**Hand-over after customer visit: 30 lb combat robot with a spinning beater at the front**

A student team enters an arena event and needs one robot. The beater must throw opponents upward. No repeat order is expected, so count on one a year.

**Targets**
- Mass ready to fight, with lid and one battery: 13.6 kg at most. This is the class limit.
- It travels in their case, 410 x 410 x 160 mm inside.
- Top speed at least 4 m/s. It must push until its wheels slip.
- The beater stores at least 1.5 kJ, within 4 s from standstill.
- It will be thrown. Their earlier landings reached 3 kN on one wheel. It must also drive upside down.
- The steel arena floor has steps of up to 4 mm between plates.
- A fight lasts three minutes, on one battery.
- In the 30 minutes between fights they must be able to change the battery and any worn or bent weapon part.

**Given**
- They own two five-cell lithium polymer packs: 18.5 V, 3,600 mAh, 137 x 42 x 39 mm, with 120 A plugs.
- They make their own flat lid. It needs a flat seat and M4 threads.
- Event rules: a key used from outside cuts all drives, a lamp shows that power is on, and everything stops when the radio is lost. In the pits, the event's 12.7 mm rod must lock the beater.

**Money and shop**
- 3,500 euros for bought parts and shop time, without the packs.
- We are a small sheet-metal and machine shop. We have no hardening furnace, and a single robot pays for no special tooling.

# The design

**What a hit does to the robot itself**

The target is 1.5 kJ; I aim for 2 kJ. The beater described below has an inertia of about 0.0031 kg m² and turns at 10,800 rpm, or 1,131 rad/s. That gives 0.5 x 0.0031 x 1,131² = 2.0 kJ. If an opponent stops it dead, the impulse at the bar is 0.0031 x 1,131 / 0.056 = about 63 N s. On 13 kg that is a jump of 4.8 m/s. Spread over an assumed 2.5 ms, it means 25 kN and about 200 g for everything on board. The other load case is the landing, 3 kN on one wheel.

**Two bars, because a drum is too heavy**

A steel tube of the same 115 mm sweep and 178 mm length, with a 10 mm wall, weighs 4.6 kg before it has teeth. Two bars of 178 x 25.4 x 12.7 mm on three carriers weigh 2.2 kg. By estimate the finished robot is 0.6 kg under the limit, so the tube loses.

The bars are laser-cut from 450 HB wear plate, which is bought hard because we cannot harden. The carriers are 19.05 mm S355, which welds well. At full speed each bar pulls outward with 0.45 kg x 0.0497 m x 1,131² = 29 kN. The middle carrier takes about 18 kN of it, or 37 N/mm² in its 25.4 x 19.05 mm arm and about 63 N/mm² in the two 8 mm fillets there; what a hit adds to them is still to be calculated. The bars are preheated for welding, and the beater is balanced on knife edges.

**A belt drive that slips before the motor suffers**

The weapon motor, an inrunner of 1,500 rpm/V, reaches 27,750 rpm at 18.5 V. A 14-tooth pulley and a 9 mm wide HTD 5M belt bring this down by 2.56. A toothed pulley on the beater would stop the motor's rotor together with the bars. I use a smooth 52 mm drum, on which the belt rides on its tooth tips. With 100 N in each run and a friction of about 0.3, it slips near 2.6 N m. The motor gives 2.2 N m at the beater at its peak, so it can still drive.

The belt runs at 32 m/s and is a wearing part. The motor bracket slides 11 mm forward to fit it and 2 mm back to tension it. A hood milled in one piece with the bracket keeps leads off the pulley.

**A weapon shaft that is allowed to bend**

The shaft is 12.7 mm hexagon bar in 42CrMo4, running in bought hex-bore flanged bearings, so there are no keys. Only 18.4 mm lies between the outer carrier and the bearing's middle. Even so, half of 25 kN over 18.4 mm gives 230 N m, or about 1,000 N/mm², and the shaft can bend. A thicker one needs larger bearings and rail noses. Whether the team will carry shaft and bearings as spares is still to be asked; if not, all of these must grow. The skirts are 64 mm high at the front and the shaft lies at 81 mm, so it draws out sideways above them.

**Two gearmotors, staggered**

Each side has a 60 mm enclosed outrunner on a bought 7:1 planetary gearbox. A set weighs 1.0 kg, so one motor for each wheel would add 2 kg and break the limit. Chains therefore drive both wheels of a side.

Motor and gearbox are 116 mm long. End to end, two sets need 232 mm, and some 15 mm more at each motor for its leads to bend. The robot would be about 417 mm wide, too much for the case. Staggered by 63.6 mm, the motors pass each other with 3.6 mm between their cases, in a bay 210 mm wide.

At a friction of 1, the wheels of one side slip at 13 kg x 9.81 / 2 x 0.0365 m = 2.3 N m. The drive gives 5.4 N m rated and 10.8 N m peak. If one wheel takes the whole peak, its number 25 chain pulls 10.8 / 0.0163 = 660 N, against a breaking load of about 3.5 kN. The centre distances suit whole loops of 38, 64, 58 and 44 links, so there are no tensioners.

**Wheels held at both ends**

Each wheel turns on a fixed 12 mm axle between the rail and an outer link plate. A 6201 bearing under the tyre takes 83 % of a landing, and a 6801 at the hub's inner end takes the rest. That allows 3.6 kN a wheel at the 6201's static rating. With both ends supported, 3 kN bends the axle with 24 N m, or 150 N/mm² where its thread hollows it; 42CrMo4 bought quenched and tempered yields at 750 N/mm².

The hubs are turned from C45, with the sprocket teeth milled on. The skirts are 6.35 mm aluminium under 3.2 mm HDPE. Turned sleeves carry the screws' clamp past the plastic.

**Flat plates under a sloping lid**

A hull milled from one block would start from 229 x 321 x 137 mm, some 27 kg of aluminium, and end mostly as swarf. The budget decides for flat 6061 plates, cut by laser and joined by tabs and screws. Rails and cross walls are 9.53 mm, which leaves enough metal round M4 and M5 threads in their edges. The rails are also milled, for bearings, gearbox pilots and axle seats.

Upside down, the robot stands on two ears at the front and on its rear tyres. A level lid at the 102 mm that the rails reach behind the ears would lift those tyres off the ground. The rails' tops therefore fall toward the tail at 9 degrees, with six M4 threads each for the team's lid. The floor hangs below the rails' edges. Set between them, it would push the deck's rear corner 3.8 mm through the lid; now 0.9 mm is free. The event's rod passes through 13.5 mm holes in both ears and blocks the bars.

The ears are 146.5 mm high. At 141 mm they would leave only 1 mm under the beater upside down, and it could strike a 4 mm step. Their tips are rounded to 9.5 mm, 56 mm above the shaft, and the floor then lies at 15 degrees to the robot. That leaves 56 x cos 15° + 9.5 - 57.4 = about 6 mm. To front and rear the ears fall away at 20 degrees. With the rounding alone, a 4 mm edge would meet them at 55 degrees. At an assumed friction of 0.3, sliding up would then take 3 times the load on the ears; at 20 degrees it takes 0.75 times.

**120 amperes, and no more**

The controllers are limited to 60 A for the weapon and 30 A for each side, together the rating of the battery plug. A key switch in the rear wall cuts all of it, and a lamp above it shows power. The lamp has its own lead from the switch's output, with a 1 A fuse soldered in. Behind the radio's 2 A fuse it would go dark with that one, and a live robot would then look dead to whoever picks it up. Two 60 A fuses on a boxed bus separate weapon and drives. The receiver's failsafe sets all three channels to zero.

The pack lies in a foam-lined box, under a polycarbonate sheet and two straps. Box, bus housing and controller stand are printed in nylon, which needs no tooling. All leads stay inside the rails, and none crosses a moving joint.

**Assembly and pit work**

Bus, walls, gearmotors and battery box go on the floor first. The right rail follows, then beater and belt, then the left rail. Each side's sprocket, wheels and chains slide on together, followed by links and skirts. The deck ties the gearboxes together, and pack, guard and plugs go in last. In the pits the pack lifts straight out once lid, plugs and straps are undone. The belt is changed by drawing the weapon shaft and undoing the motor bracket: only 2.5 mm are free between motor pulley and rail, too little for the 3.7 mm thick belt until the motor is pushed inward. It can go 3 mm before it meets the right drive motor; whether the 9 mm wide belt then turns out past the hood is to be tested. If not, the hood must become a separate piece.

**Check against the brief**

- Mass: not shown yet. 13.0 kg is estimated with lid and wiring, against 13.6 kg; the parts' weights must be added up before release, and the robot is to be weighed.
- Case: met. 365 mm wide over the skirt screws' heads, 362 mm long over the beater's sweep, 147 mm high, in 410 x 410 x 160 mm.
- Speed: 4.5 m/s without load (8,750 rpm / 7 x 15/16 on 73 mm tyres); under load to be tested.
- Pushing: met upright, 5.4 N m against 2.3 N m a side.
- Beater energy: 2.0 kJ at no-load speed on 18.5 V; with drag and a sagging pack to be tested. The leading face turns upward; the throw is to be tested.
- Spin-up: at least 2.0 kJ / (18.5 V x 60 A) = 1.8 s, estimated 2.5 s; to be tested.
- Landing: to be tested. The bearings hold 3 kN, and so do the axles where the links support them firmly. The plastic wheel cores and the joints of links and skirts are the doubt, and need a sum for 3 kN first. So do the pack's straps and the controllers' tape for 200 g.
- Upside down: met by geometry on a flat floor, with about 6 mm under the beater. Only the rear wheels drive then.
- Floor steps: to be tested upright. New tyres leave 4.5 mm under the battery box's screw tips, the lowest point, so only 0.5 mm is left for tyres that sink in and wear; they need a wear limit, or a larger diameter. Upside down, a 4 mm step leaves 6 - 4 = 2 mm under the beater; whether the rear tyres push the ears' slopes up a step from rest is to be tested, and if they don't, the slopes must be flatter.
- Three minutes: the pack allows 72 A on average if emptied, about 58 A at the customary 80 %; to be tested.
- Key, lamp, beater lock, lid seat: met. The switch feeds all drives and the lamp, the 12.7 mm rod has 13.5 mm holes, and the flat rail tops have twelve M4 threads. Radio stop: provided, to be tested.
- Pit work in 30 minutes: to be tested. The bars are welded on and cannot be changed singly, so we supply a second beater, welded and balanced, with its collars. Three carrier screws and three collar screws free the shaft; once it is drawn, the beaters change places. A badly bent shaft may jam in its bores, and one rail with its running gear then has to come off.
- Price: not costed; the second beater counts in it. Parts and shop time must be summed against the 3,500 euros before we order. Flat plates, bought drives and printed housings serve it.

Weak spots that stay open: a full hit can ruin the weapon shaft and its bearings. The belt drum's flanges stand unguarded ahead of the left rail's nose and need a guard. The bars pass 24 mm above the floor, so a very low opponent can get under them; I must ask the team if that will do. The chains run open and cannot be tightened, so spare loops are needed. The left rear link has no standoff of its own; it needs one, or proof that it holds without. The room under the lid is below 1 mm in places, so leads must be laid with care.

The model that follows shows one beater only, and the lamp's lead without its small fuse. The second beater can follow the robot, but you need it before the first fight.

design.py (build123d, millimetres) builds the pieces and their assembly, and ends with product, the parts list, where each made piece names the folder of its shop programs. Its other words: bodies: what moves as one, the first standing still; joins: how the copies of a body hold; joints: a tree, each at 0 in the pose drawn; couples: gears, screws, belts and cables; rolls: how it runs on the floor; cables: drawn only; order: each copy with the way it comes from, and how far; show: about six seconds of the product at work; along: threaded on before the wire is fixed; beside: lies by the product; yearly: how many are made in a year; spec: the ratings, loads, sizes and flows of such a product; drives: what moves each axis; unit: two parts of one bought reducer or screw. Part 1 of 3:

FILE: design.py
"""A 30 lb combat robot: four chain-driven wheels and a belt-driven beater, with the lid off.

x runs across the robot toward its left side, y toward its tail. Plates that stand along the robot are
drawn in (y, z); round pieces are drawn along their own z, which points outward when they are fitted.
"""
import math

from build123d import *


RIGHT, LEFT = -1, 1
SIDES = (RIGHT, LEFT)
ON_BASE = (Align.CENTER, Align.CENTER, Align.MIN)
HANGING = (Align.CENTER, Align.CENTER, Align.MAX)

# ---- Stock and standard sizes
PLATE, SIDE_PLATE, FLOOR_T, DECK_T, ARMOUR_T = 9.53, 6.35, 4.76, 2.28, 3.2
HEX = 12.7  # 1/2 in hexagon shafting
HEX_BORE = HEX + 0.1
LEAD_IN = 0.4
NO_10 = 4.83  # 10-32 UNF
PITCH = {3: 0.5, 4: 0.7, NO_10: 0.794, 5: 0.8, 6: 1.0, 8: 1.25}
CLEAR = {3: 3.4, 4: 4.5, 5: 5.5, 6: 6.6}
SINK = {d: 2.24 * d + 0.2 for d in CLEAR}  # countersinks for ISO 10642
LOW_HEAD_D, LOW_HEAD_T, LOW_SCREW_L = 9, 1.5, 10  # M5 socket screw with an extra low head
KEY = {3: 2.5, NO_10: 3.97, 5: 4, 6: 5}
WASHER = {4: (4.3, 9, 0.8), 5: (5.3, 10, 1), 6: (6.4, 12, 1.6)}  # ISO 7089

# ---- Across the robot
RAIL_X = 105
RAIL_OUT = RAIL_X + PLATE
STANDOFF_D, STANDOFF_L = 12.7, 44.5
LINK_X = RAIL_OUT + STANDOFF_L
SKIRT_X = LINK_X + SIDE_PLATE
ARMOUR_X = SKIRT_X + SIDE_PLATE

# ---- Heights
BELLY = 9.5  # the rails' lower edges
FLOOR_Z = BELLY  # the floor hangs below the rails, so that gearboxes and deck stay under the lid
UNDERSIDE = FLOOR_Z - FLOOR_T
GEARBOX_W, GEARBOX_H, GEARBOX_L = 57, 61, 58
DECK_Z = FLOOR_Z + GEARBOX_H

# ---- Axes and standoffs, as (y, z)
WHEEL_D, WHEEL_W = 73, 20.3
FRONT_AXLE, REAR_AXLE = (-88.4, WHEEL_D / 2), (136.4, WHEEL_D / 2)  # each chain closes with 0.3 to 0.6 to spare
AXLES = (FRONT_AXLE, REAR_AXLE)
DRIVE = {RIGHT: (-17.3, FLOOR_Z + GEARBOX_H / 2), LEFT: (46.3, FLOOR_Z + GEARBOX_H / 2)}  # staggered
BEATER = (-132, 81)
WEAPON_MOTOR = (-11.1, 36)  # low enough for the taut belt to clear the front standoff's nut
FRONT_POST, MID_POST, REAR_POST = (-67.5, 88), (-18, 77), (87.5, WHEEL_D / 2)

# ---- Rails. An outline is a list of (y, z, radius), counter-clockwise; a negative radius is a hollow, 0 a corner.
EAR, EAR_HOLE = (-126.5, 131.5), 13.5  # a headed 1/2 in rod with an R-clip goes through both ears to lock the beater in the pits
TOE_Y, TOE_Z, THROAT_Y, THROAT_R, NOSE_R = -136.5, 17, -126, 14, 25.5
TAIL = (*REAR_AXLE, REAR_AXLE[1] - BELLY)
SADDLE = (-104, 115.5, -13)
EAR_TOP = [(-119, 134.6, 4), (-132, 137, 9.5), (-144.5, 141.5, 4)]  # upside down, it meets a 4 mm floor step at 20 degrees from either side
RAIL_OUTLINE = [(TOE_Y + 1, BELLY + 1, 1), TAIL, SADDLE, *EAR_TOP, (*BEATER, NOSE_R),
                (THROAT_Y, BEATER[1] - NOSE_R - THROAT_R, -THROAT_R), (THROAT_Y, TOE_Z + THROAT_R, -THROAT_R), (TOE_Y + 1, TOE_Z - 1, 1)]
EAR_WINDOW = [(-139.5, 110.5, 3.5), (-124.5, 110.5, 3.5), (-124.5, 118, 3.5), (-134, 120.5, 3.5)]
RAIL_HOLES, RAIL_HOLE_D = [(FRONT_AXLE[0] - 18, 35), (FRONT_AXLE[0] + 18, 35), (FRONT_AXLE[0], 68)], 7
# A flat lid lies on the rails' sloping tops, and all that is in the bay stays below them
LID_HOLES = [(132.5, 8), (113.5, 8), (93.5, 8), (22, 8), (-1.5, 8), (-22, 5)]  # y, depth of M4 thread
SLOT_PLAY = 0.4
AXLE_SEAT = 3
AXLE_SEAT_D, AXLE_SEAT_DEPTH = 12.04, AXLE_SEAT + 0.2

# ---- Walls: front face, top, tab (from, to) and end screws
FRONT_WALL_Y, FRONT_WALL_TOP, FRONT_TAB, FRONT_WALL_SCREWS = -59, 90, (38, 68), (21.5, 84)
REAR_WALL_Y, REAR_WALL_TOP, REAR_TAB, REAR_WALL_SCREWS = 140.5, 57.5, (44.5, 54), (22,)
TAB_L = PLATE - 0.2
WALL_THREAD, FLOOR_THREAD, FLOOR_SCREWS = 12, 9, (-70, 0, 70)
TRUSS = [[(23, 59.5, 3), (73, 37, 3), (73, 73, 3)], [(8, 30, 3), (51, 30, 3), (8, 49.5, 3)], [(7.5, 70.5, 2.5), (28, 76.5, 2.5), (7.5, 76.5, 2.5)]]
BELT_NOTCH = (88, 29, 78)  # from x to the left end, z from, to
TENON_Z = 14.3
TENONS = [(TENON_Z, BELT_NOTCH[1]), (BELT_NOTCH[2], FRONT_WALL_TOP)]  # below and above the notch, the wall runs on into the left rail
TENON_L, TENON_EDGE, CORNER_RELIEF = 4, 0.8, 3.2
RECESS_X, RECESS_Z, RECESS_DEPTH, RECESS_R = 83, FLOOR_Z + 13.7, PLATE / 2, 6
FLOOR_LIP = 2

# ---- Skirts and links
SKIRT_TIP, SKIRT_BOTTOM, SKIRT_STEP = -138, 5.5, 64
SKIRT_OUTLINE = [(SKIRT_TIP + 3, SKIRT_BOTTOM + 3, 3), (*REAR_AXLE, REAR_AXLE[1] - SKIRT_BOTTOM), (-20, 78, 12), (-46, SKIRT_STEP + 12, -12), (SKIRT_TIP + 3, SKIRT_STEP - 3, 3)]
SKIRT_HOLES = [FRONT_AXLE, MID_POST, REAR_POST, REAR_AXLE]
ARMOUR_SLEEVE_D, ARMOUR_HOLE = 9.5, 9.6  # the sleeves carry the screws' clamp past the plastic
FRONT_LINK_OUTLINE = [(*FRONT_AXLE, 16), (*MID_POST, 10.5), (-69, 86, 11.5)]
FRONT_LINK_WINDOW = [(-67, 51, 4), (-37, 72, 7.5), (-56, 76, 5)]
REAR_LINK_OUTLINE = [(*REAR_POST, 12.5), (*REAR_AXLE, 21)]
REAR_LINK_WINDOW = [(101, 32, 3), (118, 29, 3), (118, 44, 3), (101, 41, 3)]

# ---- Wheels, hubs and axles; a hub's z starts at its inner end
# Each bearing is (outside, width, over the inner ring). The 6201 lies under the tyre and takes 83 % of a landing: 3.6 kN a wheel at its static rating.
BEARING_BORE, SMALL_BEARING, MAIN_BEARING, BEARING_PRESS = 12, (21, 5, 14.9), (32, 10, 18.4), 0.01  # 6801 and 6201
AXLE_D, AXLE_COLLAR, SPACER_D, SPACER_BORE = BEARING_BORE - 0.02, 2, 14.3, 12.2
SHOULDER_D, BOSS_L = 18, 0.8  # shoulders bear on aluminium, their bosses on inner rings only
MAIN_BOSS_D = 16  # the shaft shoulder of a 6201, clear of its ring's rounded corner
AXLE_END = STANDOFF_L + SIDE_PLATE - 1  # short of the skirt, so that the screw clamps the bearings
AXLE_THREAD, STANDOFF_THREAD = 21, 16
HUB_X = RAIL_OUT + AXLE_COLLAR
HUB_L, HUB_D, HUB_BORE, SPIGOT_D = 38, 25, 18.5, 36
RELIEF_D, RELIEF_L = 27, 2  # behind the main bearing, so that only its outer ring bears
FLANGE_Z, FLANGE_T, FLANGE_D = 19.8, 5, 48.6
WHEEL_Z, WEB_T, RIM_D, RIM_BORE, WHEEL_BOLT_R, WHEEL_BOLTS = 17.8, 7, 52, 49, 21.3, 6
WEB_Z = FLANGE_Z + FLANGE_T
MAIN_BEARING_Z = HUB_L - MAIN_BEARING[1]
SLEEVE_L = MAIN_BEARING_Z - SMALL_BEARING[1]  # as the hub between its shoulders: both rings of the second bearing land together
SPACER_L = STANDOFF_L - AXLE_COLLAR - HUB_L

# ---- Chain ANSI 25, in riveted loops without a connecting link
CHAIN_PITCH, ROLLER_D, CHAIN_INSIDE, CHAIN_PLATE, CHAIN_H, PIN_D, PIN_L = 6.35, 3.3, 3.2, 0.8, 5.8, 2.3, 7.9
TOOTH_W, TOOTH_TAPER, TOOTH_TAPER_H, TOOTH_SEAT = 2.8, 0.5, 2, 1.75
DRIVE_TEETH, WHEEL_TEETH = 15, 16
CHAIN_Z = {FRONT_AXLE: 3.3, REAR_AXLE: 12.5}  # chain lines, from the hub's inner end; 1.3 to rail, neighbour and tyre
CHAIN_LINKS = {(RIGHT, FRONT_AXLE): 38, (RIGHT, REAR_AXLE): 64, (LEFT, FRONT_AXLE): 58, (LEFT, REAR_AXLE): 44}
SPROCKET_X, SPROCKET_L, SPROCKET_HUB = RAIL_OUT + 0.5, 20, 23
CLAMP_L = 10

# ---- Drive motor and gearbox
GEAR_RATIO = 7
PILOT_D, BOLT_CIRCLE, OUTPUT_L, RING_D, MOTOR_FLANGE = 28.575, 50.8, 55, 38, 6
FACE_BOLT = BOLT_CIRCLE / 2 * math.sqrt(0.5)
FACE_HOLES = [(u * FACE_BOLT, v * FACE_BOLT) for u in (-1, 1) for v in (-1, 1)]
MOTOR_HOLES = [(-BOLT_CIRCLE / 2, 0), (BOLT_CIRCLE / 2, 0)]
FOOT_HOLES = [(13.5, -13.5), (13.5, 13.5), (50.5, 0)]  # in top and bottom: from the face, from the axis
MOTOR_D, MOTOR_L, MOTOR_PILOT, MOTOR_SHAFT, MOTOR_SHAFT_L = 60, 58, 19.05, 8, 26  # the shaft is cut down from 35
MOTOR_LEAD_R, MOTOR_LEAD_ANGLES = 24, (-74, -60, -46, -34)  # three phases and the sensor lead

# ---- Beater
BAR_L, BAR_W, BAR_T, BAR_R = 178, 25.4, 12.7, 56
CARRIER_T, CARRIER_R, CARRIER_FILLET = 19.05, 24.5, 12
CARRIER_X = [k * (BAR_L - CARRIER_T) / 2 - CARRIER_T / 2 for k in (-1, 0, 1)]
BEATER_ANGLE = 19
CARRIER_SCREW_ANGLE, CARRIER_SCREW_L = 330, 16  # a set screw in each carrier takes up the hexagon's play
SHAFT_L, SHAFT_END_D, SHAFT_CHAMFER = 257, 12.3, 2
HEX_BEARING_D, HEX_BEARING_W, HEX_FLANGE_D, HEX_FLANGE_T, HEX_RING = 28.575, 7.94, 31.1, 1.6, 19  # FR8 hex bearing
HEX_SEAT, BALL_D, BALL_R, BALL_Z = 28.56, 4, 10.8, HEX_BEARING_W / 2 - HEX_FLANGE_T
END_PLAY = 0.1
SIDE_ROOM = RAIL_X - HEX_FLANGE_T - END_PLAY - BAR_L / 2
TAKE_UP = 1.2  # the end collar slides out to set the end play, whatever the welded length
COLLAR_D, COLLAR_L, BOSS_D = 28.5, SIDE_ROOM - TAKE_UP, 18

# ---- Belt HTD 5M and weapon motor
# The beater's pulley is a smooth drum. With 100 N in each run the belt slips on it at about 2.6 N m: above the motor's peak, far below a hit.
BELT_PITCH, BELT_W, BELT_TEETH, BELT_BACK, BELT_LAND = 5, 9, 77, 1.17, 0.57
BELT_TOOTH = [(0.58, 1.94), (1.07, 1.6), (1.4, 0.95), (1.5, 0)]
BELT_X, PULLEY_TEETH, PULLEY_FACE, PULLEY_FLANGE = 96, 14, 11, 1
SLIP_D, SLIP_FACE, SLIP_FLANGE_D, SLIP_FLANGE = 52, 10, 62, 2
SLIP_W = SLIP_FACE + 2 * SLIP_FLANGE
SLIP_PITCH_R = SLIP_D / 2 + BELT_TOOTH[0][1] + BELT_LAND  # the belt rides on the tips of its teeth
INRUNNER_X, INRUNNER_D, INRUNNER_L, INRUNNER_BELL, INRUNNER_SHAFT, INRUNNER_FLAT = 84, 40, 70, 8, 5, 2
INRUNNER_HOLES, INRUNNER_PILOT = [(-12.5, 0), (12.5, 0)], 13
BOOT_R, BOOT_ANGLE = 31.5, -36  # its leads leave low at the rear
BRACKET_T, BRACKET_R, FOOT_L, FOOT_T = 4.8, 21, 19, 6.35
BRACKET_DROP = WEAPON_MOTOR[1] - FLOOR_Z
HOOD_T, HOOD_ROOT_R = 2.5, 7.5  # the foot runs on as a hood behind and over the pulley, and keeps the leads off it and the belt
BRACKET_SCREWS = [(-15, 12.5), (15, 12.5)]  # along the robot, from the motor's face
BELT_FITTING, BELT_TAKE_UP = 11, 2  # the bracket slides forward until the belt passes over the flanges, and back to tension it
SLOT_RECESS_W, SLOT_RECESS_DEPTH = 11, 2.6  # its screws' heads and washers lie flush in the floor

# ---- Deck
DECK_X = RAIL_X - 0.5
DECK_Y = [DRIVE[side][0] + k * GEARBOX_W / 2 for side in SIDES for k in (-1, 1)]
# The deck is cut back where the drive controllers sink past it
DECK_OUTLINE = [(-DECK_X + 1, DECK_Y[0] + 1, 1), (-4, DECK_Y[0] + 10, 10), (14, -16, -8), (32, -2, 6), (46, DECK_Y[2] - 8, -8), (DECK_X - 1, DECK_Y[2] + 1, 1),
                (DECK_X - 1, DECK_Y[3] - 1, 1), (7, DECK_Y[3] - 12, 12), (-13, 15.5, -8), (-47, DECK_Y[1] - 3, 3), (-DECK_X + 1, DECK_Y[1] - 1, 1)]
DECK_TRUSS_Y = 8
DECK_TRUSS = [[(25, 6, 1.5), (32, 6, 1.5), (32, 25, 1.5), (25, 25, 1.5)], [(11, 6, 1.5), (18, 6, 1.5), (18, 13, 1.5)], [(4.5, 11, 1.5), (14, 21, 1.5), (4.5, 21, 1.5)]]
DECK_SLOT = (44, 66, 20, 5)  # x, y, length, width
DECK_HOLES = [(55, 59, 6.5), (62, 60, 3), (62, 47, 3)]  # x, y, diameter

# ---- Electrics
PACK_W, PACK_T, PACK_L, CELLS = 42, 39, 137, 5
# The working pack lies in a box lined with foam, with 5 to spare in length and 1 in width before the foam gives
BOX_AT, BOX_L, BOX_W, BOX_H, BOX_FLOOR, BOX_WALL, BOX_END = (27.5, 102.5), 148, 46, 34, 5, 2.4, 3.2
BOX_SCREWS = [(u * 55, v * 12) for u in (-1, 1) for v in (-1, 1)]
LEAD_NOTCH_Y, LEAD_NOTCH_W, LEAD_NOTCH_Z = -6, 22, 18  # its middle, its width, its height over the box's floor
PAD_T, LINING_T, LINING_H, SIDE_PAD_L, SIDE_PAD_PITCH = 1.5, 3, 30, 27, 57.5
GUARD_T = 0.5  # a sheet on the pack, under the straps, keeps the plugs off the cells
GUARD_TAB_L, GUARD_TAB_W, GUARD_TAB_AT = 34, 26, (57.5, -11.5)  # it is wider under the weapon link
BOX_SEAT_Z = FLOOR_Z + BOX_FLOOR
PACK_X, PACK_TOP = BOX_AT[0] + BOX_L / 2 - LINING_T, BOX_SEAT_Z + PAD_T + PACK_W + GUARD_T
STRAP_X, STRAP_W, STRAP_T, STRAP_CHANNEL = (-26.5, 26.5), 25, 2, 2.4  # the straps pass under the box, inside the chassis
CONTROLLER_L, CONTROLLER_W, CONTROLLER_H, CONTROLLER_RECESS = 70, 35, 25, 4
TAPE_L, TAPE_W, TAPE_T, TAPE_AHEAD = 50, 25, 1, 2  # the tape lies ahead of a controller's middle
# The right drive's controller is taped to a stand on the floor, the left one's to a shelf over the weapon motor
STAND_AT, STAND_L, STAND_W, STAND_H, STAND_T = (-62.5, 22.5), 30, 20, 41.5, 5
STAND_SEAT, STAND_TURN = (10, 6), -7
STAND_INSERTS, STAND_INSERT_D, STAND_INSERT_L = [(-9.5, 0), (9.5, 0)], 5, 8
SHELF_AT, SHELF_L, SHELF_LEG, SHELF_T = (51.5, 57.8), 54, 31.75, 3.175  # at (x, z); 1-1/4 x 1/8 in angle
SHELF_HOLES, SHELF_THREAD = [(-18, 26), (18, 26)], 6
ESC_AT, ESC_W, ESC_L, ESC_H, FAN_W, FAN_H = (-77.5, 64.5), 54, 60, 26, 40, 10
ESC_HOLES = [(-20, -22), (20, 22)]
# The bus is a row of M5 posts along the rear wall: weapon, fuse, feed bar, fuse, drives, and the minus bar
BUS_Y, BUS_L, BUS_W, BUS_H, BUS_WALL, BUS_SEAT, BUS_COVER_T, BUS_PLAY = 135.8, 164, 15.4, 32, 1.5, 19, 3, 0.3
BUS_BOLTS, BUS_BOSS = (-77.5, 34), 8
FUSE_PITCH, FUSE_L, FUSE_W, FUSE_TAB, FUSE_BODY, FUSE_H, FUSE_DROP = 30, 41, 12, 0.8, 16, 8.3, 3  # MIDI, ISO 8820-5 SF30
LUG_REACH, LUG_H, LUG_HOLE, LUG, TWIN_LUG = 8.5, 12, 5.3, (9.5, 1.7, 5.5), (10, 2, 7)  # palm's width and thickness, barrel
FEED_BAR_X, MINUS_BAR_X, BUS_BAR_T = -22, 60, 1.9
FUSE_X = [FEED_BAR_X + k * (LUG_REACH + FUSE_PITCH / 2) for k in (-1, 1)]  # weapon, drives
POSTS = [x + k * FUSE_PITCH / 2 for x in FUSE_X for k in (-1, 1)] + [MINUS_BAR_X + k * LUG_REACH for k in (-1, 1)]
# Each lug: its post, the side of its barrel, what lies under it, its size
LUGS = {"weapon": (0, -1, FUSE_TAB, LUG), "feed": (2, -1, FUSE_TAB + BUS_BAR_T, LUG), "drives": (3, 1, FUSE_TAB, TWIN_LUG),
        "drives minus": (4, -1, BUS_BAR_T, TWIN_LUG), "weapon minus": (4, 1, BUS_BAR_T + TWIN_LUG[1], LUG), "pack minus": (5, 1, BUS_BAR_T, LUG)}
INSERT_D, INSERT_L, INSERT_HEAD_D, INSERT_HEAD_T = 6.4, 5.8, 7.9, 1.1  # headed M5 heat-set insert, drawn at the size of its hole
POST_DEPTH, SPRING_WASHER = 10, (5.6, 9.2, 1.2)
SWITCH_AT, SWITCH_W, SWITCH_H, KEY_HOLE = (-93.5, 34), 22, 19, 8
SWITCH_HOLES, SWITCH_THREAD = [(-7.5, 6), (7.5, -6)], 8.5
SWITCH_IN, SWITCH_OUT = (-7, 7, SWITCH_H + 1), (6, SWITCH_W / 2 + 1, 14)  # its terminals, in front and on top
SWITCH_SCREWS = [(SWITCH_AT[0] + u, SWITCH_AT[1] + v) for u, v in SWITCH_HOLES]
LAMP_AT, LAMP_D, LAMP_L = (SWITCH_AT[0], 51), 8, 12
CONVERTER_AT, CONVERTER_L, CONVERTER_W, CONVERTER_H = (-76, 103), 30, 15, 10
RECEIVER_W, RECEIVER_T, RECEIVER_H = 14, 6, 17
HOLDER_W, HOLDER_L, HOLDER_CAP_L, HOLDER_T = 13, 14, 11, 8  # in-line holder for a MINI blade fuse
XT60_L, XT60_SLEEVE, XT60_PITCH = 24, 14, 7.2
XT90_L, XT90_PITCH = 32, 11
PHASE_PLUG_L, SMALL_POLES, LARGE_POLES = 38, (3.6, 3.8), (5.5, 4.7)  # radius of the three poles' circle, and of each one's sleeve
LEAD_SLEEVE_L = 5
EC5_L, EC5_SOCKET_L, EC5_PITCH = 22, 13, 9
PACK_LEADS = [(-13, 2), (-13 + EC5_PITCH, 2)]  # minus, plus
BALANCE_LEAD, BALANCE_PITCH = (-4, 12), 2.5


# ---- Geometry that several pieces share
def polar(radius, degrees):
    return Vector(radius, 0).rotate(Axis.Z, degrees)


def tangent(a, b):
    """Where an outline leaves circle a and where it meets circle b."""
    step = Vector(b[:2]) - Vector(a[:2])
    normal = math.degrees(math.atan2(step.Y, step.X) - math.acos((a[2] - b[2]) / step.length))
    return Vector(a[:2]) + polar(a[2], normal), Vector(b[:2]) + polar(b[2], normal), normal


def outline(circles):
    """A face bounded by arcs of the circles and the tangents between them."""
    runs = [tangent(a, b) for a, b in zip(circles, circles[1:] + circles[:1])]
    with BuildSketch() as sketch:
        with BuildLine():
            for (x, y, r), (_, met, arriving), (left, ahead, leaving) in zip(circles, runs[-1:] + runs, runs):
                turn = (leaving - arriving) % 360 - (360 if r < 0 else 0)
                if r:
                    ThreePointArc(met, Vector(x, y) + polar(r, arriving + turn / 2), left)
                Line(left, ahead)
        make_face()
    return sketch.sketch


def flipped(circles, u, v=1, about=0):
    """The outline mirrored across (u = -1) and along (v = -1), and moved along by about."""
    return [(u * x, about + v * y, r) for x, y, r in circles][::u * v]


def rail_top(y):
    """Height of the rail's sloping top."""
    rear, front, _ = tangent(TAIL, SADDLE)
    return rear.Y + (y - rear.X) * (front.Y - rear.Y) / (front.X - rear.X)


def tap_drill_depth(d, thread):
    return thread + 2.5 * PITCH[d]


def tapped_hole(d, thread):
    Hole(d / 2, thread)
    Hole((d - PITCH[d]) / 2, tap_drill_depth(d, thread))


def countersunk_hole(d, depth):
    Hole(CLEAR[d] / 2, depth)
    Cone(0, SINK[d] / 2, SINK[d] / 2, align=HANGING, mode=Mode.SUBTRACT)


def hexagon(flats):
    RegularPolygon(flats / 2, 6, major_radius=False)


def hex_hole(flats, start, length):
    with BuildSketch() as sketch:
        hexagon(flats)
    extrude(Pos(0, 0, start) * sketch.sketch, length, mode=Mode.SUBTRACT)


def turned(section):
    """Revolves a section of (radius, z) about z."""
    with BuildSketch(Plane.XZ) as sketch:
        Polygon(*section, align=None)
    revolve(sketch.sketch, Axis.Z)


def tube(outside, inside, start, length, mode=Mode.ADD):
    with BuildSketch(Plane.XY.offset(start)) as sketch:
        Circle(outside / 2)
        if inside:
            Circle(inside / 2, mode=Mode.SUBTRACT)
    extrude(sketch.sketch, length, mode=mode)


class Loop:
    """The pitch line of a chain or belt of so many pitches round two wheels, each (centre, radius, teeth).
    The first wheel has a tooth gap at the angle phase; the second one's follows from it."""

    def __init__(self, first, second, pitches, phase):
        (c1, self.r1, self.n1), (c2, self.r2, self.n2) = first, second
        self.c1, self.c2, self.pitches = Vector(c1), Vector(c2), pitches
        step = self.c2 - self.c1
        lean = math.degrees(math.asin((self.r1 - self.r2) / step.length))
        self.top = math.degrees(math.atan2(step.Y, step.X)) + 90 - lean
        self.bottom = self.top - 180 + 2 * lean
        self.wrap = self.n2 * (self.top - self.bottom) / 360
        self.run = (pitches - self.wrap - self.n1 * (0.5 + lean / 180)) / 2
        self.lag = (phase - self.top) * self.n1 / 360 % 1
        self.phase = (self.top + (self.lag + self.run) * 360 / self.n2) % (360 / self.n2)

    def point(self, pitch, out=0):
        s, r1, r2 = (pitch - self.lag) % self.pitches, self.r1 + out, self.r2 + out
        if s < self.run:
            a, b = self.c1 + polar(r1, self.top), self.c2 + polar(r2, self.top)
            return a + (b - a) * (s / self.run)
        if (s := s - self.run) < self.wrap:
            return self.c2 + polar(r2, self.top - s * 360 / self.n2)
        if (s := s - self.wrap) < self.run:
            a, b = self.c2 + polar(r2, self.bottom), self.c1 + polar(r1, self.bottom)
            return a + (b - a) * (s / self.run)
        return self.c1 + polar(r1, self.bottom - (s - self.run) * 360 / self.n1)


def sprocket_radius(teeth):
    return CHAIN_PITCH / 2 / math.sin(math.pi / teeth)


def sprocket_tip(teeth):
    return round(sprocket_radius(teeth) + 1.45, 1)


def pulley_radius(teeth):
    return teeth * BELT_PITCH / (2 * math.pi)


CHAINS = {(side, axle): Loop((DRIVE[side], sprocket_radius(DRIVE_TEETH), DRIVE_TEETH), (axle, sprocket_radius(WHEEL_TEETH), WHEEL_TEETH), links, 0)
          for (side, axle), links in CHAIN_LINKS.items()}
BELT = Loop((BEATER, SLIP_PITCH_R, 2 * math.pi * SLIP_PITCH_R / BELT_PITCH), (WEAPON_MOTOR, pulley_radius(PULLEY_TEETH), PULLEY_TEETH), BELT_TEETH, BEATER_ANGLE)


def tooth_gap(teeth):
    """One side of a sprocket's gap on +x, outward: the seat's floor, the seat's end, a point on the flank, the flank's end."""
    centre, half, flank = Vector(sprocket_radius(teeth), 0), 70 - 45 / teeth, CHAIN_PITCH
    flank_centre = centre + polar(TOOTH_SEAT + flank, 180 - half)
    return [centre - Vector(TOOTH_SEAT, 0), *(flank_centre + polar(flank, turn - half) for turn in (0, 13, 26))]


def cut_teeth(teeth, middle):
    floor, seat, flank, tip = tooth_gap(teeth)
    with BuildSketch() as gap:
        with BuildLine():
            ThreePointArc(seat, floor, (seat.X, -seat.Y))
            side = ThreePointArc(seat, flank, tip)
            mirror(side, Plane.XZ)
            Polyline(tip, (tip.X + 2, tip.Y), (tip.X + 2, -tip.Y), (tip.X, -tip.Y))
        make_face()
    with BuildSketch(Plane.XY.offset(middle)) as gaps:
        with PolarLocations(0, teeth):
            add(gap.sketch)
    extrude(gaps.sketch, TOOTH_W, both=True, mode=Mode.SUBTRACT)


def tooth_section(teeth, middle, hub):
    """A sprocket's disc in (radius, z), from the hub out and back."""
    tip, half = sprocket_tip(teeth), TOOTH_W / 2
    side = [(hub / 2, half), (tip - TOOTH_TAPER_H, half), (tip, half - TOOTH_TAPER)]
    return [(r, middle - z) for r, z in side] + [(r, middle + z) for r, z in side[::-1]]


# ---- Chassis
def rail_holes(side):
    """The rail's screw holes by their heads: on the inner face or the outer one, as (place, thread); plain ones first."""
    y, z = DRIVE[side]
    plain = [(FRONT_POST, 6), *([(MID_POST, 6)] if side == LEFT else []), *[((y + u, z + v), 5) for u, v in FACE_HOLES if u > 0]]
    inner = [(at, 6) for at in (*AXLES, *([MID_POST, REAR_POST] if side == RIGHT else []))]
    outer = [(at, 5) for at in (*[(y + u, z + v) for u, v in FACE_HOLES if u < 0], *[(FRONT_WALL_Y + PLATE / 2, h) for h in FRONT_WALL_SCREWS],
                                *[(REAR_WALL_Y + PLATE / 2, h) for h in REAR_WALL_SCREWS])]
    return plain, inner, outer


def rail_blank(side):
    """The outline with its slots for the walls' tabs."""
    with BuildSketch() as sketch:
        add(outline(RAIL_OUTLINE))
        for y, (low, high) in [(REAR_WALL_Y, REAR_TAB), *([(FRONT_WALL_Y, FRONT_TAB)] if side == RIGHT else [])]:
            with Locations((y + PLATE / 2, (low + high) / 2)):
                Rectangle(PLATE + SLOT_PLAY, high - low + SLOT_PLAY, mode=Mode.SUBTRACT)
    return sketch.sketch


MORTISES = [((FRONT_WALL_Y + PLATE / 2, (low + high) / 2), PLATE + SLOT_PLAY, high - low + SLOT_PLAY) for low, high in TENONS]
RELIEF_INSET = CORNER_RELIEF / 2 * math.sqrt(0.5) - 0.05
MORTISE_CORNERS = [(y + u * (width / 2 - RELIEF_INSET), z + v * (height / 2 - RELIEF_INSET)) for (y, z), width, height in MORTISES for u in (-1, 1) for v in (-1, 1)]


def rail(side):
    """A rail with its inner face on z = 0 and its outer face above."""
    plain, inner, outer = rail_holes(side)
    inside, outside = Plane.XY.rotated((180, 0, 0)), Plane.XY.offset(PLATE)
    with BuildPart() as part:
        extrude(rail_blank(side), PLATE)
        extrude(outline(EAR_WINDOW), PLATE, mode=Mode.SUBTRACT)
        for at, d in [(EAR, EAR_HOLE), *[(at, RAIL_HOLE_D) for at in RAIL_HOLES], *[(at, CLEAR[d]) for at, d in plain]]:
            with Locations(outside * Pos(at)):
                Hole(d / 2)
        for at, d in ((BEATER, HEX_SEAT), (DRIVE[side], PILOT_D + 0.075)):
            with Locations(Pos(at) * inside.location):
                CounterSinkHole(d / 2, d / 2 + LEAD_IN, PLATE, 90)
        for at, d in inner:
            with Locations(Pos(at) * inside.location):
                countersunk_hole(d, PLATE)
        for at, d in outer:
            with Locations(outside * Pos(at)):
                countersunk_hole(d, PLATE)
        with Locations([outside * Pos(at) for at in AXLES]):
            CounterSinkHole(AXLE_SEAT_D / 2, BEARING_BORE / 2 + LEAD_IN, AXLE_SEAT_DEPTH, 90)
        if side == LEFT:
            with BuildSketch():
                for at, width, height in MORTISES:
                    with Locations(at):
                        Rectangle(width, height)
                with Locations(MORTISE_CORNERS):
                    Circle(CORNER_RELIEF / 2)
            extrude(amount=TENON_L, mode=Mode.SUBTRACT)
        for y, thread in LID_HOLES:  # square to the slope
            with Locations(Plane((y, rail_top(y), PLATE / 2), z_dir=polar(1, tangent(TAIL, SADDLE)[2]))):
                tapped_hole(4, thread)
    return part.part


def make_left_rail():
    return rail(LEFT)


def make_right_rail():
    with BuildPart() as part:
        add(mirror(rail(RIGHT), Plane.XY.offset(PLATE / 2), mode=Mode.PRIVATE))
    return part.part


def wall_blank(top, tab):
    """A cross wall in (x, z), with a tab at each end."""
    with BuildSketch() as sketch:
        with Locations((0, (FLOOR_Z + top) / 2)):
            Rectangle(2 * RAIL_X, top - FLOOR_Z)
        with Locations((0, sum(tab) / 2)):
            Rectangle(2 * (RAIL_X + TAB_L), tab[1] - tab[0])
    return sketch.sketch


def wall_threads(heights, tenon=0):
    """Tapped holes in a wall's ends and bottom edge: place, outward direction, thread, depth."""
    return ([((side * (RAIL_X + more), z, PLATE / 2), (side, 0, 0), 5, WALL_THREAD + more) for side, more in ((RIGHT, 0), (LEFT, tenon)) for z in heights]
            + [((x, FLOOR_Z, PLATE / 2), (0, -1, 0), 4, FLOOR_THREAD) for x in FLOOR_SCREWS])


def front_wall_blank():
    x0, z0, z1 = BELT_NOTCH
    with BuildSketch() as sketch:
        add(wall_blank(FRONT_WALL_TOP, FRONT_TAB))
        for window in TRUSS:
            for side in SIDES:
                add(outline(flipped(window, side)), mode=Mode.SUBTRACT)
        with Locations((RAIL_X, TENON_Z)):
            Rectangle(TENON_L, FRONT_WALL_TOP - TENON_Z, align=Align.MIN)
            Rectangle(SLOT_PLAY, TENON_Z - FLOOR_Z, align=Align.MAX, mode=Mode.SUBTRACT)  # only the tenons' ends bear on the rail
        with Locations((x0, z0)):
            RectangleRounded(2 * (RAIL_X - x0), z1 - z0, 3, align=Align.MIN, mode=Mode.SUBTRACT)
        fillet(sketch.vertices().group_by(Axis.X)[-1], TENON_EDGE)
    return sketch.sketch


SHELF_SCREWS = [(SHELF_AT[0] + u, SHELF_AT[1] + v) for u, v in SHELF_HOLES]


def make_front_wall():
    """The face at z = 0 looks into the bay."""
    with BuildPart() as part:
        extrude(front_wall_blank(), PLATE)
        for at, out, d, thread in wall_threads(FRONT_WALL_SCREWS, TENON_L):
            with Locations(Plane(at, z_dir=out)):
                tapped_hole(d, thread)
        with Locations([Plane(at, z_dir=(0, 0, -1)) for at in SHELF_SCREWS]):
            tapped_hole(3, SHELF_THREAD)
    return part.part


def make_rear_wall():
    """The face at z = PLATE looks into the bay."""
    with BuildPart() as part:
        extrude(wall_blank(REAR_WALL_TOP, REAR_TAB), PLATE)
        with BuildSketch(Plane.XY.offset(PLATE)):
            with Locations((0, REAR_WALL_TOP)):
                RectangleRounded(2 * RECESS_X, 2 * (REAR_WALL_TOP - RECESS_Z), RECESS_R)
        extrude(amount=-RECESS_DEPTH, mode=Mode.SUBTRACT)
        with Locations(SWITCH_AT):
            Hole(KEY_HOLE / 2)
        with Locations(LAMP_AT):
            Hole(LAMP_D / 2)
        with Locations([Plane(at, z_dir=(0, 0, -1)) for at in SWITCH_SCREWS]):
            countersunk_hole(3, PLATE)
        for at, out, d, thread in wall_threads(REAR_WALL_SCREWS):
            with Locations(Plane(at, z_dir=out)):
                tapped_hole(d, thread)
    return part.part


GEARBOX_SCREWS = [(side * (RAIL_X - u), DRIVE[side][0] + v) for side in SIDES for u, v in FOOT_HOLES]
WALL_FEET = [(x, y + PLATE / 2) for y in (FRONT_WALL_Y, REAR_WALL_Y) for x in FLOOR_SCREWS]
ESC_SCREWS = [(ESC_AT[0] + u, ESC_AT[1] + v) for u, v in ESC_HOLES]
BUS_SCREWS = [(x, BUS_Y) for x in BUS_BOLTS]
BRACKET_SLOTS = [(INRUNNER_X + v, WEAPON_MOTOR[0] + u) for u, v in BRACKET_SCREWS]
BOX_THREADS = [(BOX_AT[0] + u, BOX_AT[1] + v) for u, v in BOX_SCREWS]
STAND_SCREWS = [(STAND_AT[0] + u, STAND_AT[1] + v) for u, v in STAND_INSERTS]
FLOOR_HOLES = {3: ESC_SCREWS, 4: WALL_FEET + BUS_SCREWS + STAND_SCREWS, 5: GEARBOX_SCREWS}


def bracket_slots(width):
    with BuildSketch() as sketch:
        with Locations([(x, y + (BELT_TAKE_UP - BELT_FITTING) / 2) for x, y in BRACKET_SLOTS]):
            SlotCenterToCenter(BELT_FITTING + BELT_TAKE_UP, width, rotation=90)
    return sketch.sketch


def floor_blank():
    front, rear = FRONT_WALL_Y - FLOOR_LIP, REAR_WALL_Y + PLATE + FLOOR_LIP
    with BuildSketch() as sketch:
        with Locations((0, (front + rear) / 2)):
            RectangleRounded(2 * RAIL_X - SLOT_PLAY, rear - front, 1)
        add(bracket_slots(CLEAR[5]), mode=Mode.SUBTRACT)
    return sketch.sketch


def make_floor():
    with BuildPart() as part:
        extrude(floor_blank(), FLOOR_T)
        extrude(bracket_slots(SLOT_RECESS_W), SLOT_RECESS_DEPTH, mode=Mode.SUBTRACT)
        for d, places in FLOOR_HOLES.items():
            with Locations([Plane(at, z_dir=(0, 0, -1)) for at in places]):
                countersunk_hole(d, FLOOR_T)
        with Locations(BOX_THREADS):
            Hole(4 / 2)
    return part.part


def deck_blank():
    with BuildSketch() as sketch:
        add(outline(DECK_OUTLINE))
        for window in DECK_TRUSS:
            for side in SIDES:
                add(outline(flipped(window, side, side, DECK_TRUSS_Y)), mode=Mode.SUBTRACT)
        with Locations(GEARBOX_SCREWS):
            Circle(CLEAR[5] / 2, mode=Mode.SUBTRACT)
        with Locations(DECK_SLOT[:2]):
            SlotOverall(*DECK_SLOT[2:], mode=Mode.SUBTRACT)
        for x, y, d in DECK_HOLES:
            with Locations((x, y)):
                Circle(d / 2, mode=Mode.SUBTRACT)
    return sketch.sketch


def make_deck():
    with BuildPart() as part:
        extrude(deck_blank(), DECK_T)
    return part.part


# ---- Skirts, links and standoffs
def skirt_blank(hole):
    with BuildSketch() as sketch:
        add(outline(SKIRT_OUTLINE))
        with Locations(SKIRT_HOLES):
            Circle(hole / 2, mode=Mode.SUBTRACT)
    return sketch.sketch


def make_skirt_plate():
    with BuildPart() as part:
        extrude(skirt_blank(CLEAR[6]), SIDE_PLATE)
    return part.part


def make_skirt_armour():
    with BuildPart() as part:
        extrude(skirt_blank(ARMOUR_HOLE), ARMOUR_T)
    return part.part


def make_armour_sleeve():
    with BuildPart() as part:
        tube(ARMOUR_SLEEVE_D, CLEAR[6], 0, ARMOUR_T)
    return part.part


def link_blank(shape, window, holes):
    with BuildSketch() as sketch:
        add(outline(shape))
        add(outline(window), mode=Mode.SUBTRACT)
        if holes:
            with Locations(holes):
                Circle(CLEAR[6] / 2, mode=Mode.SUBTRACT)
    return sketch.sketch


def axle_hole(axle):
    """Reamed, with a lead-in on both faces, as a link serves either side."""
    with Locations(Pos(*axle, SIDE_PLATE), Pos(axle) * Rot(180, 0, 0)):
        CounterSinkHole(BEARING_BORE / 2, BEARING_BORE / 2 + LEAD_IN, SIDE_PLATE, 90)


def make_front_link():
    with BuildPart() as part:
        extrude(link_blank(FRONT_LINK_OUTLINE, FRONT_LINK_WINDOW, [FRONT_POST, MID_POST]), SIDE_PLATE)
        axle_hole(FRONT_AXLE)
    return part.part


def make_right_rear_link():
    with BuildPart() as part:
        extrude(link_blank(REAR_LINK_OUTLINE, REAR_LINK_WINDOW, [REAR_POST]), SIDE_PLATE)
        axle_hole(REAR_AXLE)
    return part.part


def make_left_rear_link():
    """This side has no rear standoff: the skirt screw goes into the link."""
    with BuildPart() as part:
        extrude(link_blank(REAR_LINK_OUTLINE, REAR_LINK_WINDOW, []), SIDE_PLATE)
        axle_hole(REAR_AXLE)
        with Locations(REAR_POST):
            Hole(6 / 2)
    return part.part


def bush(outside, inside, length, edge):
    with BuildPart() as part:
        tube(outside, inside, 0, length)
        chamfer(part.edges().filter_by(GeomType.CIRCLE).group_by(SortBy.RADIUS)[-1], edge)
    return part.part


def bossed_ring(outside, boss, length):
    """Still without its bore; the boss is on top."""
    add(bush(outside, 0, length - BOSS_L, LEAD_IN))
    tube(boss, 0, length - BOSS_L, BOSS_L)


def make_tapped_standoff():
    with BuildPart() as part:
        add(bush(STANDOFF_D, 6 - PITCH[6], STANDOFF_L, LEAD_IN))
        with Locations(Pos(0, 0, STANDOFF_L), Rot(180, 0, 0)):
            Hole(6 / 2, STANDOFF_THREAD)
    return part.part


def make_through_standoff():
    return bush(STANDOFF_D, CLEAR[6], STANDOFF_L, LEAD_IN)


# ---- Wheels
def make_axle():
    """z = 0 is the rail's outer face."""
    with BuildPart() as part:
        tube(AXLE_D, 0, -AXLE_SEAT, AXLE_SEAT + AXLE_END)
        chamfer(part.edges().filter_by(GeomType.CIRCLE), LEAD_IN)
        tube(SHOULDER_D, 0, 0, AXLE_COLLAR - BOSS_L)
        tube(SPACER_D, 0, 0, AXLE_COLLAR)
        Hole((6 - PITCH[6]) / 2)
        with Locations(Pos(0, 0, AXLE_END), Pos(0, 0, -AXLE_SEAT) * Rot(180, 0, 0)):
            Hole(6 / 2, AXLE_THREAD)
    return part.part


def distance_ring(boss, length):
    with BuildPart() as part:
        bossed_ring(SHOULDER_D, boss, length)
        Hole(SPACER_BORE / 2)
    return part.part


def make_bearing_sleeve():
    """The hub's bore keeps it in line for the axle; its boss faces the small bearing."""
    return distance_ring(SPACER_D, SLEEVE_L)


def make_axle_spacer():
    """Its boss faces the main bearing."""
    return distance_ring(MAIN_BOSS_D, SPACER_L)


WHEEL_SCREWS = [polar(WHEEL_BOLT_R, k * 360 / WHEEL_BOLTS) for k in range(WHEEL_BOLTS)]


def hub(axle):
    r, spigot, flange = HUB_D / 2, SPIGOT_D / 2, FLANGE_D / 2
    with BuildPart() as part:
        turned([(0, 0), (r - LEAD_IN, 0), (r, LEAD_IN), *tooth_section(WHEEL_TEETH, CHAIN_Z[axle], HUB_D), (r, FLANGE_Z), (flange, FLANGE_Z), (flange, WEB_Z),
                (spigot, WEB_Z), (spigot, HUB_L - LEAD_IN), (spigot - LEAD_IN, HUB_L), (0, HUB_L)])
        Hole(HUB_BORE / 2)
        for end, (outside, width, _) in ((Rot(180, 0, 0), SMALL_BEARING), (Pos(0, 0, HUB_L), MAIN_BEARING)):
            with Locations(end):
                CounterSinkHole((outside - BEARING_PRESS) / 2, (outside - BEARING_PRESS) / 2 + LEAD_IN, width, 90)
        tube(RELIEF_D, 0, MAIN_BEARING_Z - RELIEF_L, RELIEF_L, Mode.SUBTRACT)
        cut_teeth(WHEEL_TEETH, CHAIN_Z[axle])
        with Locations([at + Vector(0, 0, WEB_Z) for at in WHEEL_SCREWS]):
            Hole(3 / 2, FLANGE_T)
    return part.part


def make_front_hub():
    return hub(FRONT_AXLE)


def make_rear_hub():
    return hub(REAR_AXLE)


def make_tyre():
    with BuildPart() as part:
        tube(WHEEL_D, RIM_D, WHEEL_Z, WHEEL_W)
        fillet(part.edges().filter_by(GeomType.CIRCLE).group_by(SortBy.RADIUS)[-1], 1.2)
    return part.part


def make_wheel_core():
    with BuildPart() as part:
        tube(RIM_D, RIM_BORE, WHEEL_Z, WHEEL_W)
        tube(RIM_BORE, SPIGOT_D + 0.1, WEB_Z, WEB_T)
        with BuildSketch(Plane.XY.offset(WEB_Z + WEB_T)):
            with PolarLocations(RIM_BORE / 2 - 2.5, 2 * WHEEL_BOLTS, 90 / WHEEL_BOLTS):  # ribs
                Rectangle(6, 2)
        extrude(amount=5)
        with Locations(WHEEL_SCREWS):
            Cylinder(CLEAR[3] / 2, HUB_L, align=ON_BASE, mode=Mode.SUBTRACT)
    return part.part


def make_bearing_inner(outside, width, ring):
    with BuildPart() as part:
        tube(ring, BEARING_BORE, 0, width)
    return part.part


def make_bearing_outer(outside, width, ring):
    return bush(outside, ring + 0.2, width, 0.3)


# ---- Drive train (bought)
def make_chain(side, axle):
    loop = CHAINS[side, axle]
    pins = [loop.point(k) for k in range(loop.pitches)]
    links = list(zip(pins, pins[1:] + pins[:1]))
    with BuildPart() as part:
        for layer in (0, 1):  # inner plates, outer plates
            with BuildSketch(mode=Mode.PRIVATE) as plates:
                with Locations(pins):
                    Circle(CHAIN_H / 2)
                with Locations([Plane((a + b) / 2, x_dir=b - a, z_dir=(0, 0, 1)) for a, b in links[layer::2]]):
                    Rectangle(CHAIN_PITCH, 0.75 * CHAIN_H)
            start = CHAIN_INSIDE / 2 + layer * (CHAIN_PLATE + 0.05)
            extrude([Pos(0, 0, z) * face for z in (start, -start - CHAIN_PLATE) for face in plates.faces()], CHAIN_PLATE, dir=(0, 0, 1))
        with Locations(pins):
            Cylinder(ROLLER_D / 2, CHAIN_INSIDE)
            Cylinder(PIN_D / 2, PIN_L)
    return part.part


def make_drive_sprocket():
    rows = [HUB_X + CHAIN_Z[axle] - SPROCKET_X for axle in AXLES]
    with BuildPart() as part:
        turned([(0, 0), (SPROCKET_HUB / 2, 0), *[at for z in rows for at in tooth_section(DRIVE_TEETH, z, SPROCKET_HUB)], (SPROCKET_HUB / 2, SPROCKET_L), (0, SPROCKET_L)])
        for z in rows:
            cut_teeth(DRIVE_TEETH, z)
        hex_hole(HEX_BORE, 0, SPROCKET_L)
    return part.part


def make_drive_collar():
    with BuildPart() as part:
        add(bush(HEX + 12, 0, CLAMP_L, 0.6))
        hex_hole(HEX_BORE, 0, CLAMP_L)
        with Locations(Plane((0, HEX, CLAMP_L / 2), z_dir=(0, 1, 0))):
            Hole(5 / 2, HEX)
    return part.part

def make_gearbox_case():
    """z = 0 is the output face."""
    with BuildPart() as part:
        Box(GEARBOX_W, GEARBOX_H, GEARBOX_L, align=HANGING)
        chamfer(part.edges().filter_by(Axis.Z), 3)
        with Locations([(x + math.copysign(2, x), y) for x, y in MOTOR_HOLES]):  # channels for the motor's screws
            Box(13.5, 9.5, GEARBOX_L - MOTOR_FLANGE, align=HANGING, mode=Mode.SUBTRACT)
        tube(PILOT_D, 0, 0, PLATE)
        chamfer(part.edges().sort_by(Axis.Z)[-1], LEAD_IN)
        tube(17.1, 0, -12, PLATE + 12, Mode.SUBTRACT)
        tube(RING_D, 0, -34, 22, Mode.SUBTRACT)
        tube(MOTOR_PILOT + 0.05, 0, -GEARBOX_L, GEARBOX_L - 34, Mode.SUBTRACT)
        with Locations(MOTOR_HOLES):
            Hole(CLEAR[5] / 2)
        with Locations(FACE_HOLES):
            Hole(5 / 2, 13)
        with Locations([Plane((v, k * GEARBOX_H / 2, -u), z_dir=(0, k, 0)) for u, v in FOOT_HOLES for k in (-1, 1)]):
            Hole(5 / 2, 9)
    return part.part


SUN_D = RING_D / (GEAR_RATIO - 1)


def make_gearbox_output():
    """Hexagon shaft, planet carrier and three planets."""
    # The planets have no teeth, and are one piece with their carrier
    with BuildPart() as part:
        with BuildSketch():
            hexagon(HEX)
        extrude(amount=OUTPUT_L)
        chamfer(part.faces().sort_by(Axis.Z)[-1].edges(), 0.6)
        tube(17, 0, -12.1, 12.1 + SPROCKET_X - RAIL_X)  # the sprocket stops on this shoulder
        tube(RING_D - 2, 0, -18, 5.9)
        with BuildSketch(Plane.XY.offset(-18)):
            with PolarLocations((RING_D + SUN_D) / 4, 3):
                Circle((RING_D - SUN_D) / 4 - 0.1)
        extrude(amount=-12)
    return part.part


def make_gearbox_sun():
    with BuildPart() as part:
        tube(SUN_D, 0, -30.5, 12.3)
        tube(MOTOR_PILOT - 0.1, 0, -54, 23.5)
        tube(MOTOR_SHAFT + 0.04, 0, -54, MOTOR_SHAFT_L - 3.5, Mode.SUBTRACT)
        with Locations((MOTOR_SHAFT / 2, 0, -54)):
            Box(2.2, 2.04, MOTOR_SHAFT_L - 3.5, align=ON_BASE, mode=Mode.SUBTRACT)
    return part.part


def make_drive_motor_case():
    """z = 0 is the mounting face."""
    with BuildPart() as part:
        tube(MOTOR_D, 0, -MOTOR_L, MOTOR_L)
        chamfer(part.edges().sort_by(Axis.Z)[0], 1.5)
        tube(MOTOR_D - 3, 0, 3 - MOTOR_L, MOTOR_L - 13, Mode.SUBTRACT)
        tube(16, 0, -42, 32)  # bearing tube, which carries the stator
        tube(MOTOR_PILOT, 0, 0, 3.5)
        tube(MOTOR_SHAFT + 0.1, 0, -42, 45.5, Mode.SUBTRACT)
        with Locations(MOTOR_HOLES):
            Hole(NO_10 / 2, 8)
    return part.part


def make_drive_motor_stator():
    with BuildPart() as part:
        with BuildSketch(Plane.XY.offset(-42)):
            Circle(12)
            with PolarLocations(17, 12):
                Rectangle(12, 5.5)
            Circle(8, mode=Mode.SUBTRACT)
        extrude(amount=26)
    return part.part


def make_drive_motor_sensor_board():
    with BuildPart() as part:
        tube(46, 16, -11.6, 1.6)
        with BuildSketch(Plane.XY.offset(-11.6)):
            with PolarLocations(21, 3, 0, 90):  # Hall sensors
                Rectangle(2, 4)
        extrude(amount=-3)
    return part.part


def make_drive_motor_rotor():
    with BuildPart() as part:
        tube(55, 52, -47, 32)
        tube(55, 0, -47, 3)
        tube(16, 0, -44, 1.9)
        with BuildSketch(Plane.XY.offset(-42)):
            with PolarLocations(25, 14):  # magnets
                Rectangle(2.6, 8)
        extrude(amount=26)
        tube(MOTOR_SHAFT, 0, -44, 44 + MOTOR_SHAFT_L)
        with Locations((MOTOR_SHAFT / 2, 0, 6)):
            Box(2, 2, MOTOR_SHAFT_L - 8, align=ON_BASE)
    return part.part


# ---- Beater; its bars lie on local y
def bar_blank():
    with BuildSketch() as sketch:
        Rectangle(BAR_L, BAR_W)
    return sketch.sketch


def make_impact_bar():
    with BuildPart() as part:
        extrude(bar_blank(), BAR_T)
    return part.part


def carrier_outline():
    with BuildSketch() as sketch:
        Circle(CARRIER_R)
        Rectangle(BAR_W, 2 * (BAR_R - BAR_T))
        fillet([v for v in sketch.vertices() if abs(v.Y) < CARRIER_R and abs(v.X) < BAR_W / 2 + 1], CARRIER_FILLET)
    return sketch.sketch


def make_carrier():
    with BuildPart() as part:
        extrude(carrier_outline(), CARRIER_T)
        hex_hole(HEX_BORE, 0, CARRIER_T)
        with Locations(Plane(polar(CARRIER_R, CARRIER_SCREW_ANGLE) + Vector(0, 0, CARRIER_T / 2), z_dir=polar(1, CARRIER_SCREW_ANGLE))):
            Hole(6 / 2, CARRIER_R)
    return part.part


def make_weapon_shaft():
    r, end, c = SHAFT_END_D / 2, SHAFT_L / 2, SHAFT_CHAMFER
    with BuildPart() as part:
        turned([(0, -end), (r, -end), (r + c, c - end), (r + c, end - c), (r, end), (0, end)])
        with BuildSketch():
            hexagon(HEX)
        extrude(amount=end, both=True, mode=Mode.INTERSECT)
    return part.part


SET_SCREW_Z = (COLLAR_L - BOSS_L) / 2
SET_SCREW_ANGLE = 150  # on the flat next to a bar, so that a key passes it


def make_beater_collar():
    with BuildPart() as part:
        bossed_ring(COLLAR_D, BOSS_D, COLLAR_L)
        hex_hole(HEX_BORE, 0, COLLAR_L)
        with Locations(Plane((0, COLLAR_D / 2, SET_SCREW_Z), z_dir=(0, 1, 0))):
            Hole(5 / 2, COLLAR_D / 2)
    return part.part


def make_weapon_bearing_outer():
    """z = 0 is the rail's inner face."""
    with BuildPart() as part:
        tube(HEX_BEARING_D, HEX_RING + 0.2, 0, HEX_BEARING_W - HEX_FLANGE_T)
        chamfer(part.edges().group_by(Axis.Z)[-1].sort_by(SortBy.RADIUS)[-1], 0.3)
        tube(HEX_FLANGE_D, HEX_RING + 0.2, -HEX_FLANGE_T, HEX_FLANGE_T)
        with Locations((0, 0, BALL_Z)):  # raceway
            Torus(BALL_R, BALL_D / 2 + 0.05, mode=Mode.SUBTRACT)
    return part.part


def make_weapon_bearing_inner():
    with BuildPart() as part:
        tube(HEX_RING, 0, -HEX_FLANGE_T, HEX_BEARING_W)
        with Locations((0, 0, BALL_Z)):
            with PolarLocations(BALL_R, 10, 18):
                Sphere(BALL_D / 2)
        hex_hole(HEX + 0.04, -HEX_FLANGE_T, HEX_BEARING_W)
    return part.part


def make_beater_pulley():
    """z = 0 lies on the end carrier, and the boss on the bearing's inner ring."""
    with BuildPart() as part:
        add(bush(SLIP_FLANGE_D, 0, SLIP_W, LEAD_IN))
        tube(SLIP_FLANGE_D, SLIP_D, SLIP_FLANGE, SLIP_FACE, Mode.SUBTRACT)
        tube(BOSS_D, 0, SLIP_W, SIDE_ROOM - SLIP_W)
        hex_hole(HEX_BORE, 0, SIDE_ROOM)
    return part.part


def make_motor_pulley():
    """Centred on z = 0, with a groove and the set screw on +x."""
    r = pulley_radius(PULLEY_TEETH) - BELT_LAND - 0.03
    with BuildPart() as part:
        with BuildSketch():
            Circle(r)
            with PolarLocations(r, PULLEY_TEETH):
                SlotOverall(4.4, 3.3, mode=Mode.SUBTRACT)
        extrude(amount=PULLEY_FACE / 2, both=True)
        for start in (PULLEY_FACE / 2, -PULLEY_FACE / 2 - PULLEY_FLANGE):
            tube(2 * r + 6.5, 0, start, PULLEY_FLANGE)
        Hole(INRUNNER_SHAFT / 2 + 0.01)
        with Locations(Plane((r, 0, 0), z_dir=(1, 0, 0))):
            Hole(4 / 2, r)
    return part.part


def make_belt():
    tooth = [(-u, h) for u, h in BELT_TOOTH[::-1]] + BELT_TOOTH
    with BuildPart() as part:
        with BuildSketch():
            add(outline([(*BEATER, BELT.r1 + BELT_BACK), (*WEAPON_MOTOR, BELT.r2 + BELT_BACK)]))
            inside = [BELT.point(k + u / BELT_PITCH, -BELT_LAND - h) for k in range(BELT_TEETH) for u, h in tooth]
            Polygon(*inside[::-1], align=None, mode=Mode.SUBTRACT)
        extrude(amount=BELT_W / 2, both=True)
    return part.part


def bracket_outline():
    with BuildSketch() as sketch:
        Circle(BRACKET_R)
        Rectangle(2 * BRACKET_R, BRACKET_DROP, align=(Align.CENTER, Align.MAX))
    return sketch.sketch


def bracket_pocket():
    """The room for pulley and belt between foot and hood, open to the front."""
    inside, foot, beyond = BRACKET_R - HOOD_T, FOOT_T - BRACKET_DROP, BRACKET_R + HOOD_ROOT_R
    with BuildSketch() as sketch:
        with BuildLine():
            FilletPolyline((-beyond, foot), (inside, foot), (inside, 0), radius=HOOD_ROOT_R)
            CenterArc((0, 0), inside, 0, 90)
            Polyline((0, inside), (0, beyond), (-beyond, beyond), (-beyond, foot))
        make_face()
    return sketch.sketch


def make_motor_bracket():
    """z = 0 is the motor's face; the foot lies under the pulley."""
    with BuildPart() as part:
        extrude(bracket_outline(), FOOT_L)
        extrude(Pos(0, 0, BRACKET_T) * bracket_pocket(), FOOT_L, mode=Mode.SUBTRACT)
        with Locations((0, 0, BRACKET_T)):
            Hole(INRUNNER_PILOT / 2 + 0.05)
            with Locations(INRUNNER_HOLES):
                countersunk_hole(4, BRACKET_T)
        with Locations([Plane((u, -BRACKET_DROP, v), z_dir=(0, -1, 0)) for u, v in BRACKET_SCREWS]):
            Hole(5 / 2, FOOT_T + HOOD_ROOT_R)
    return part.part


def trefoil(poles):
    """The three-pole section of the phase plugs."""
    return outline([(*tuple(polar(poles[0], a))[:2], poles[1]) for a in (90, 210, 330)])


def make_weapon_motor_can():
    with BuildPart() as part:
        tube(INRUNNER_D, 35, INRUNNER_BELL - INRUNNER_L, INRUNNER_L - 2 * INRUNNER_BELL)
        for k in range(12):  # cooling fins
            tube(INRUNNER_D + 1, INRUNNER_D - 3, -20 - 3 * k, 1.5, Mode.SUBTRACT)
    return part.part


def make_weapon_motor_front_cap():
    with BuildPart() as part:
        tube(INRUNNER_D, INRUNNER_SHAFT + 0.1, -INRUNNER_BELL, INRUNNER_BELL)
        tube(INRUNNER_PILOT, INRUNNER_SHAFT + 0.1, 0, 2)
        with Locations(INRUNNER_HOLES):
            Hole(4 / 2, 7)
    return part.part


def make_weapon_motor_rear_cap():
    with BuildPart() as part:
        with BuildSketch(Plane.XY.offset(-INRUNNER_L)):
            Circle(INRUNNER_D / 2)
            with Locations(polar(BOOT_R, BOOT_ANGLE)):
                add(trefoil((LARGE_POLES[0], 3.5)))
            with PolarLocations(BOOT_R - 8, 1, BOOT_ANGLE):
                Rectangle(12, 10)
        extrude(amount=INRUNNER_BELL)
        tube(INRUNNER_SHAFT + 0.1, 0, 2 - INRUNNER_L, INRUNNER_BELL, Mode.SUBTRACT)
    return part.part


def make_weapon_motor_stator():
    with BuildPart() as part:
        with BuildSketch(Plane.XY.offset(INRUNNER_BELL + 2 - INRUNNER_L)):
            Circle(17.5)
            Circle(9, mode=Mode.SUBTRACT)
            with PolarLocations(11, 12):
                Rectangle(7, 1.2, mode=Mode.SUBTRACT)
        extrude(amount=INRUNNER_L - 2 * INRUNNER_BELL - 4)
    return part.part


def make_weapon_motor_rotor():
    end = BELT_X + PULLEY_FACE / 2 + PULLEY_FLANGE - INRUNNER_X
    with BuildPart() as part:
        tube(INRUNNER_SHAFT, 0, 2.5 - INRUNNER_L, INRUNNER_L - 2.5 + end)
        tube(17, 0, INRUNNER_BELL + 0.1 - INRUNNER_L, INRUNNER_L - 2 * INRUNNER_BELL - 0.2)
        with Locations((INRUNNER_FLAT + 1, 0, 4)):
            Box(2, INRUNNER_SHAFT, end, align=ON_BASE, mode=Mode.SUBTRACT)
    return part.part
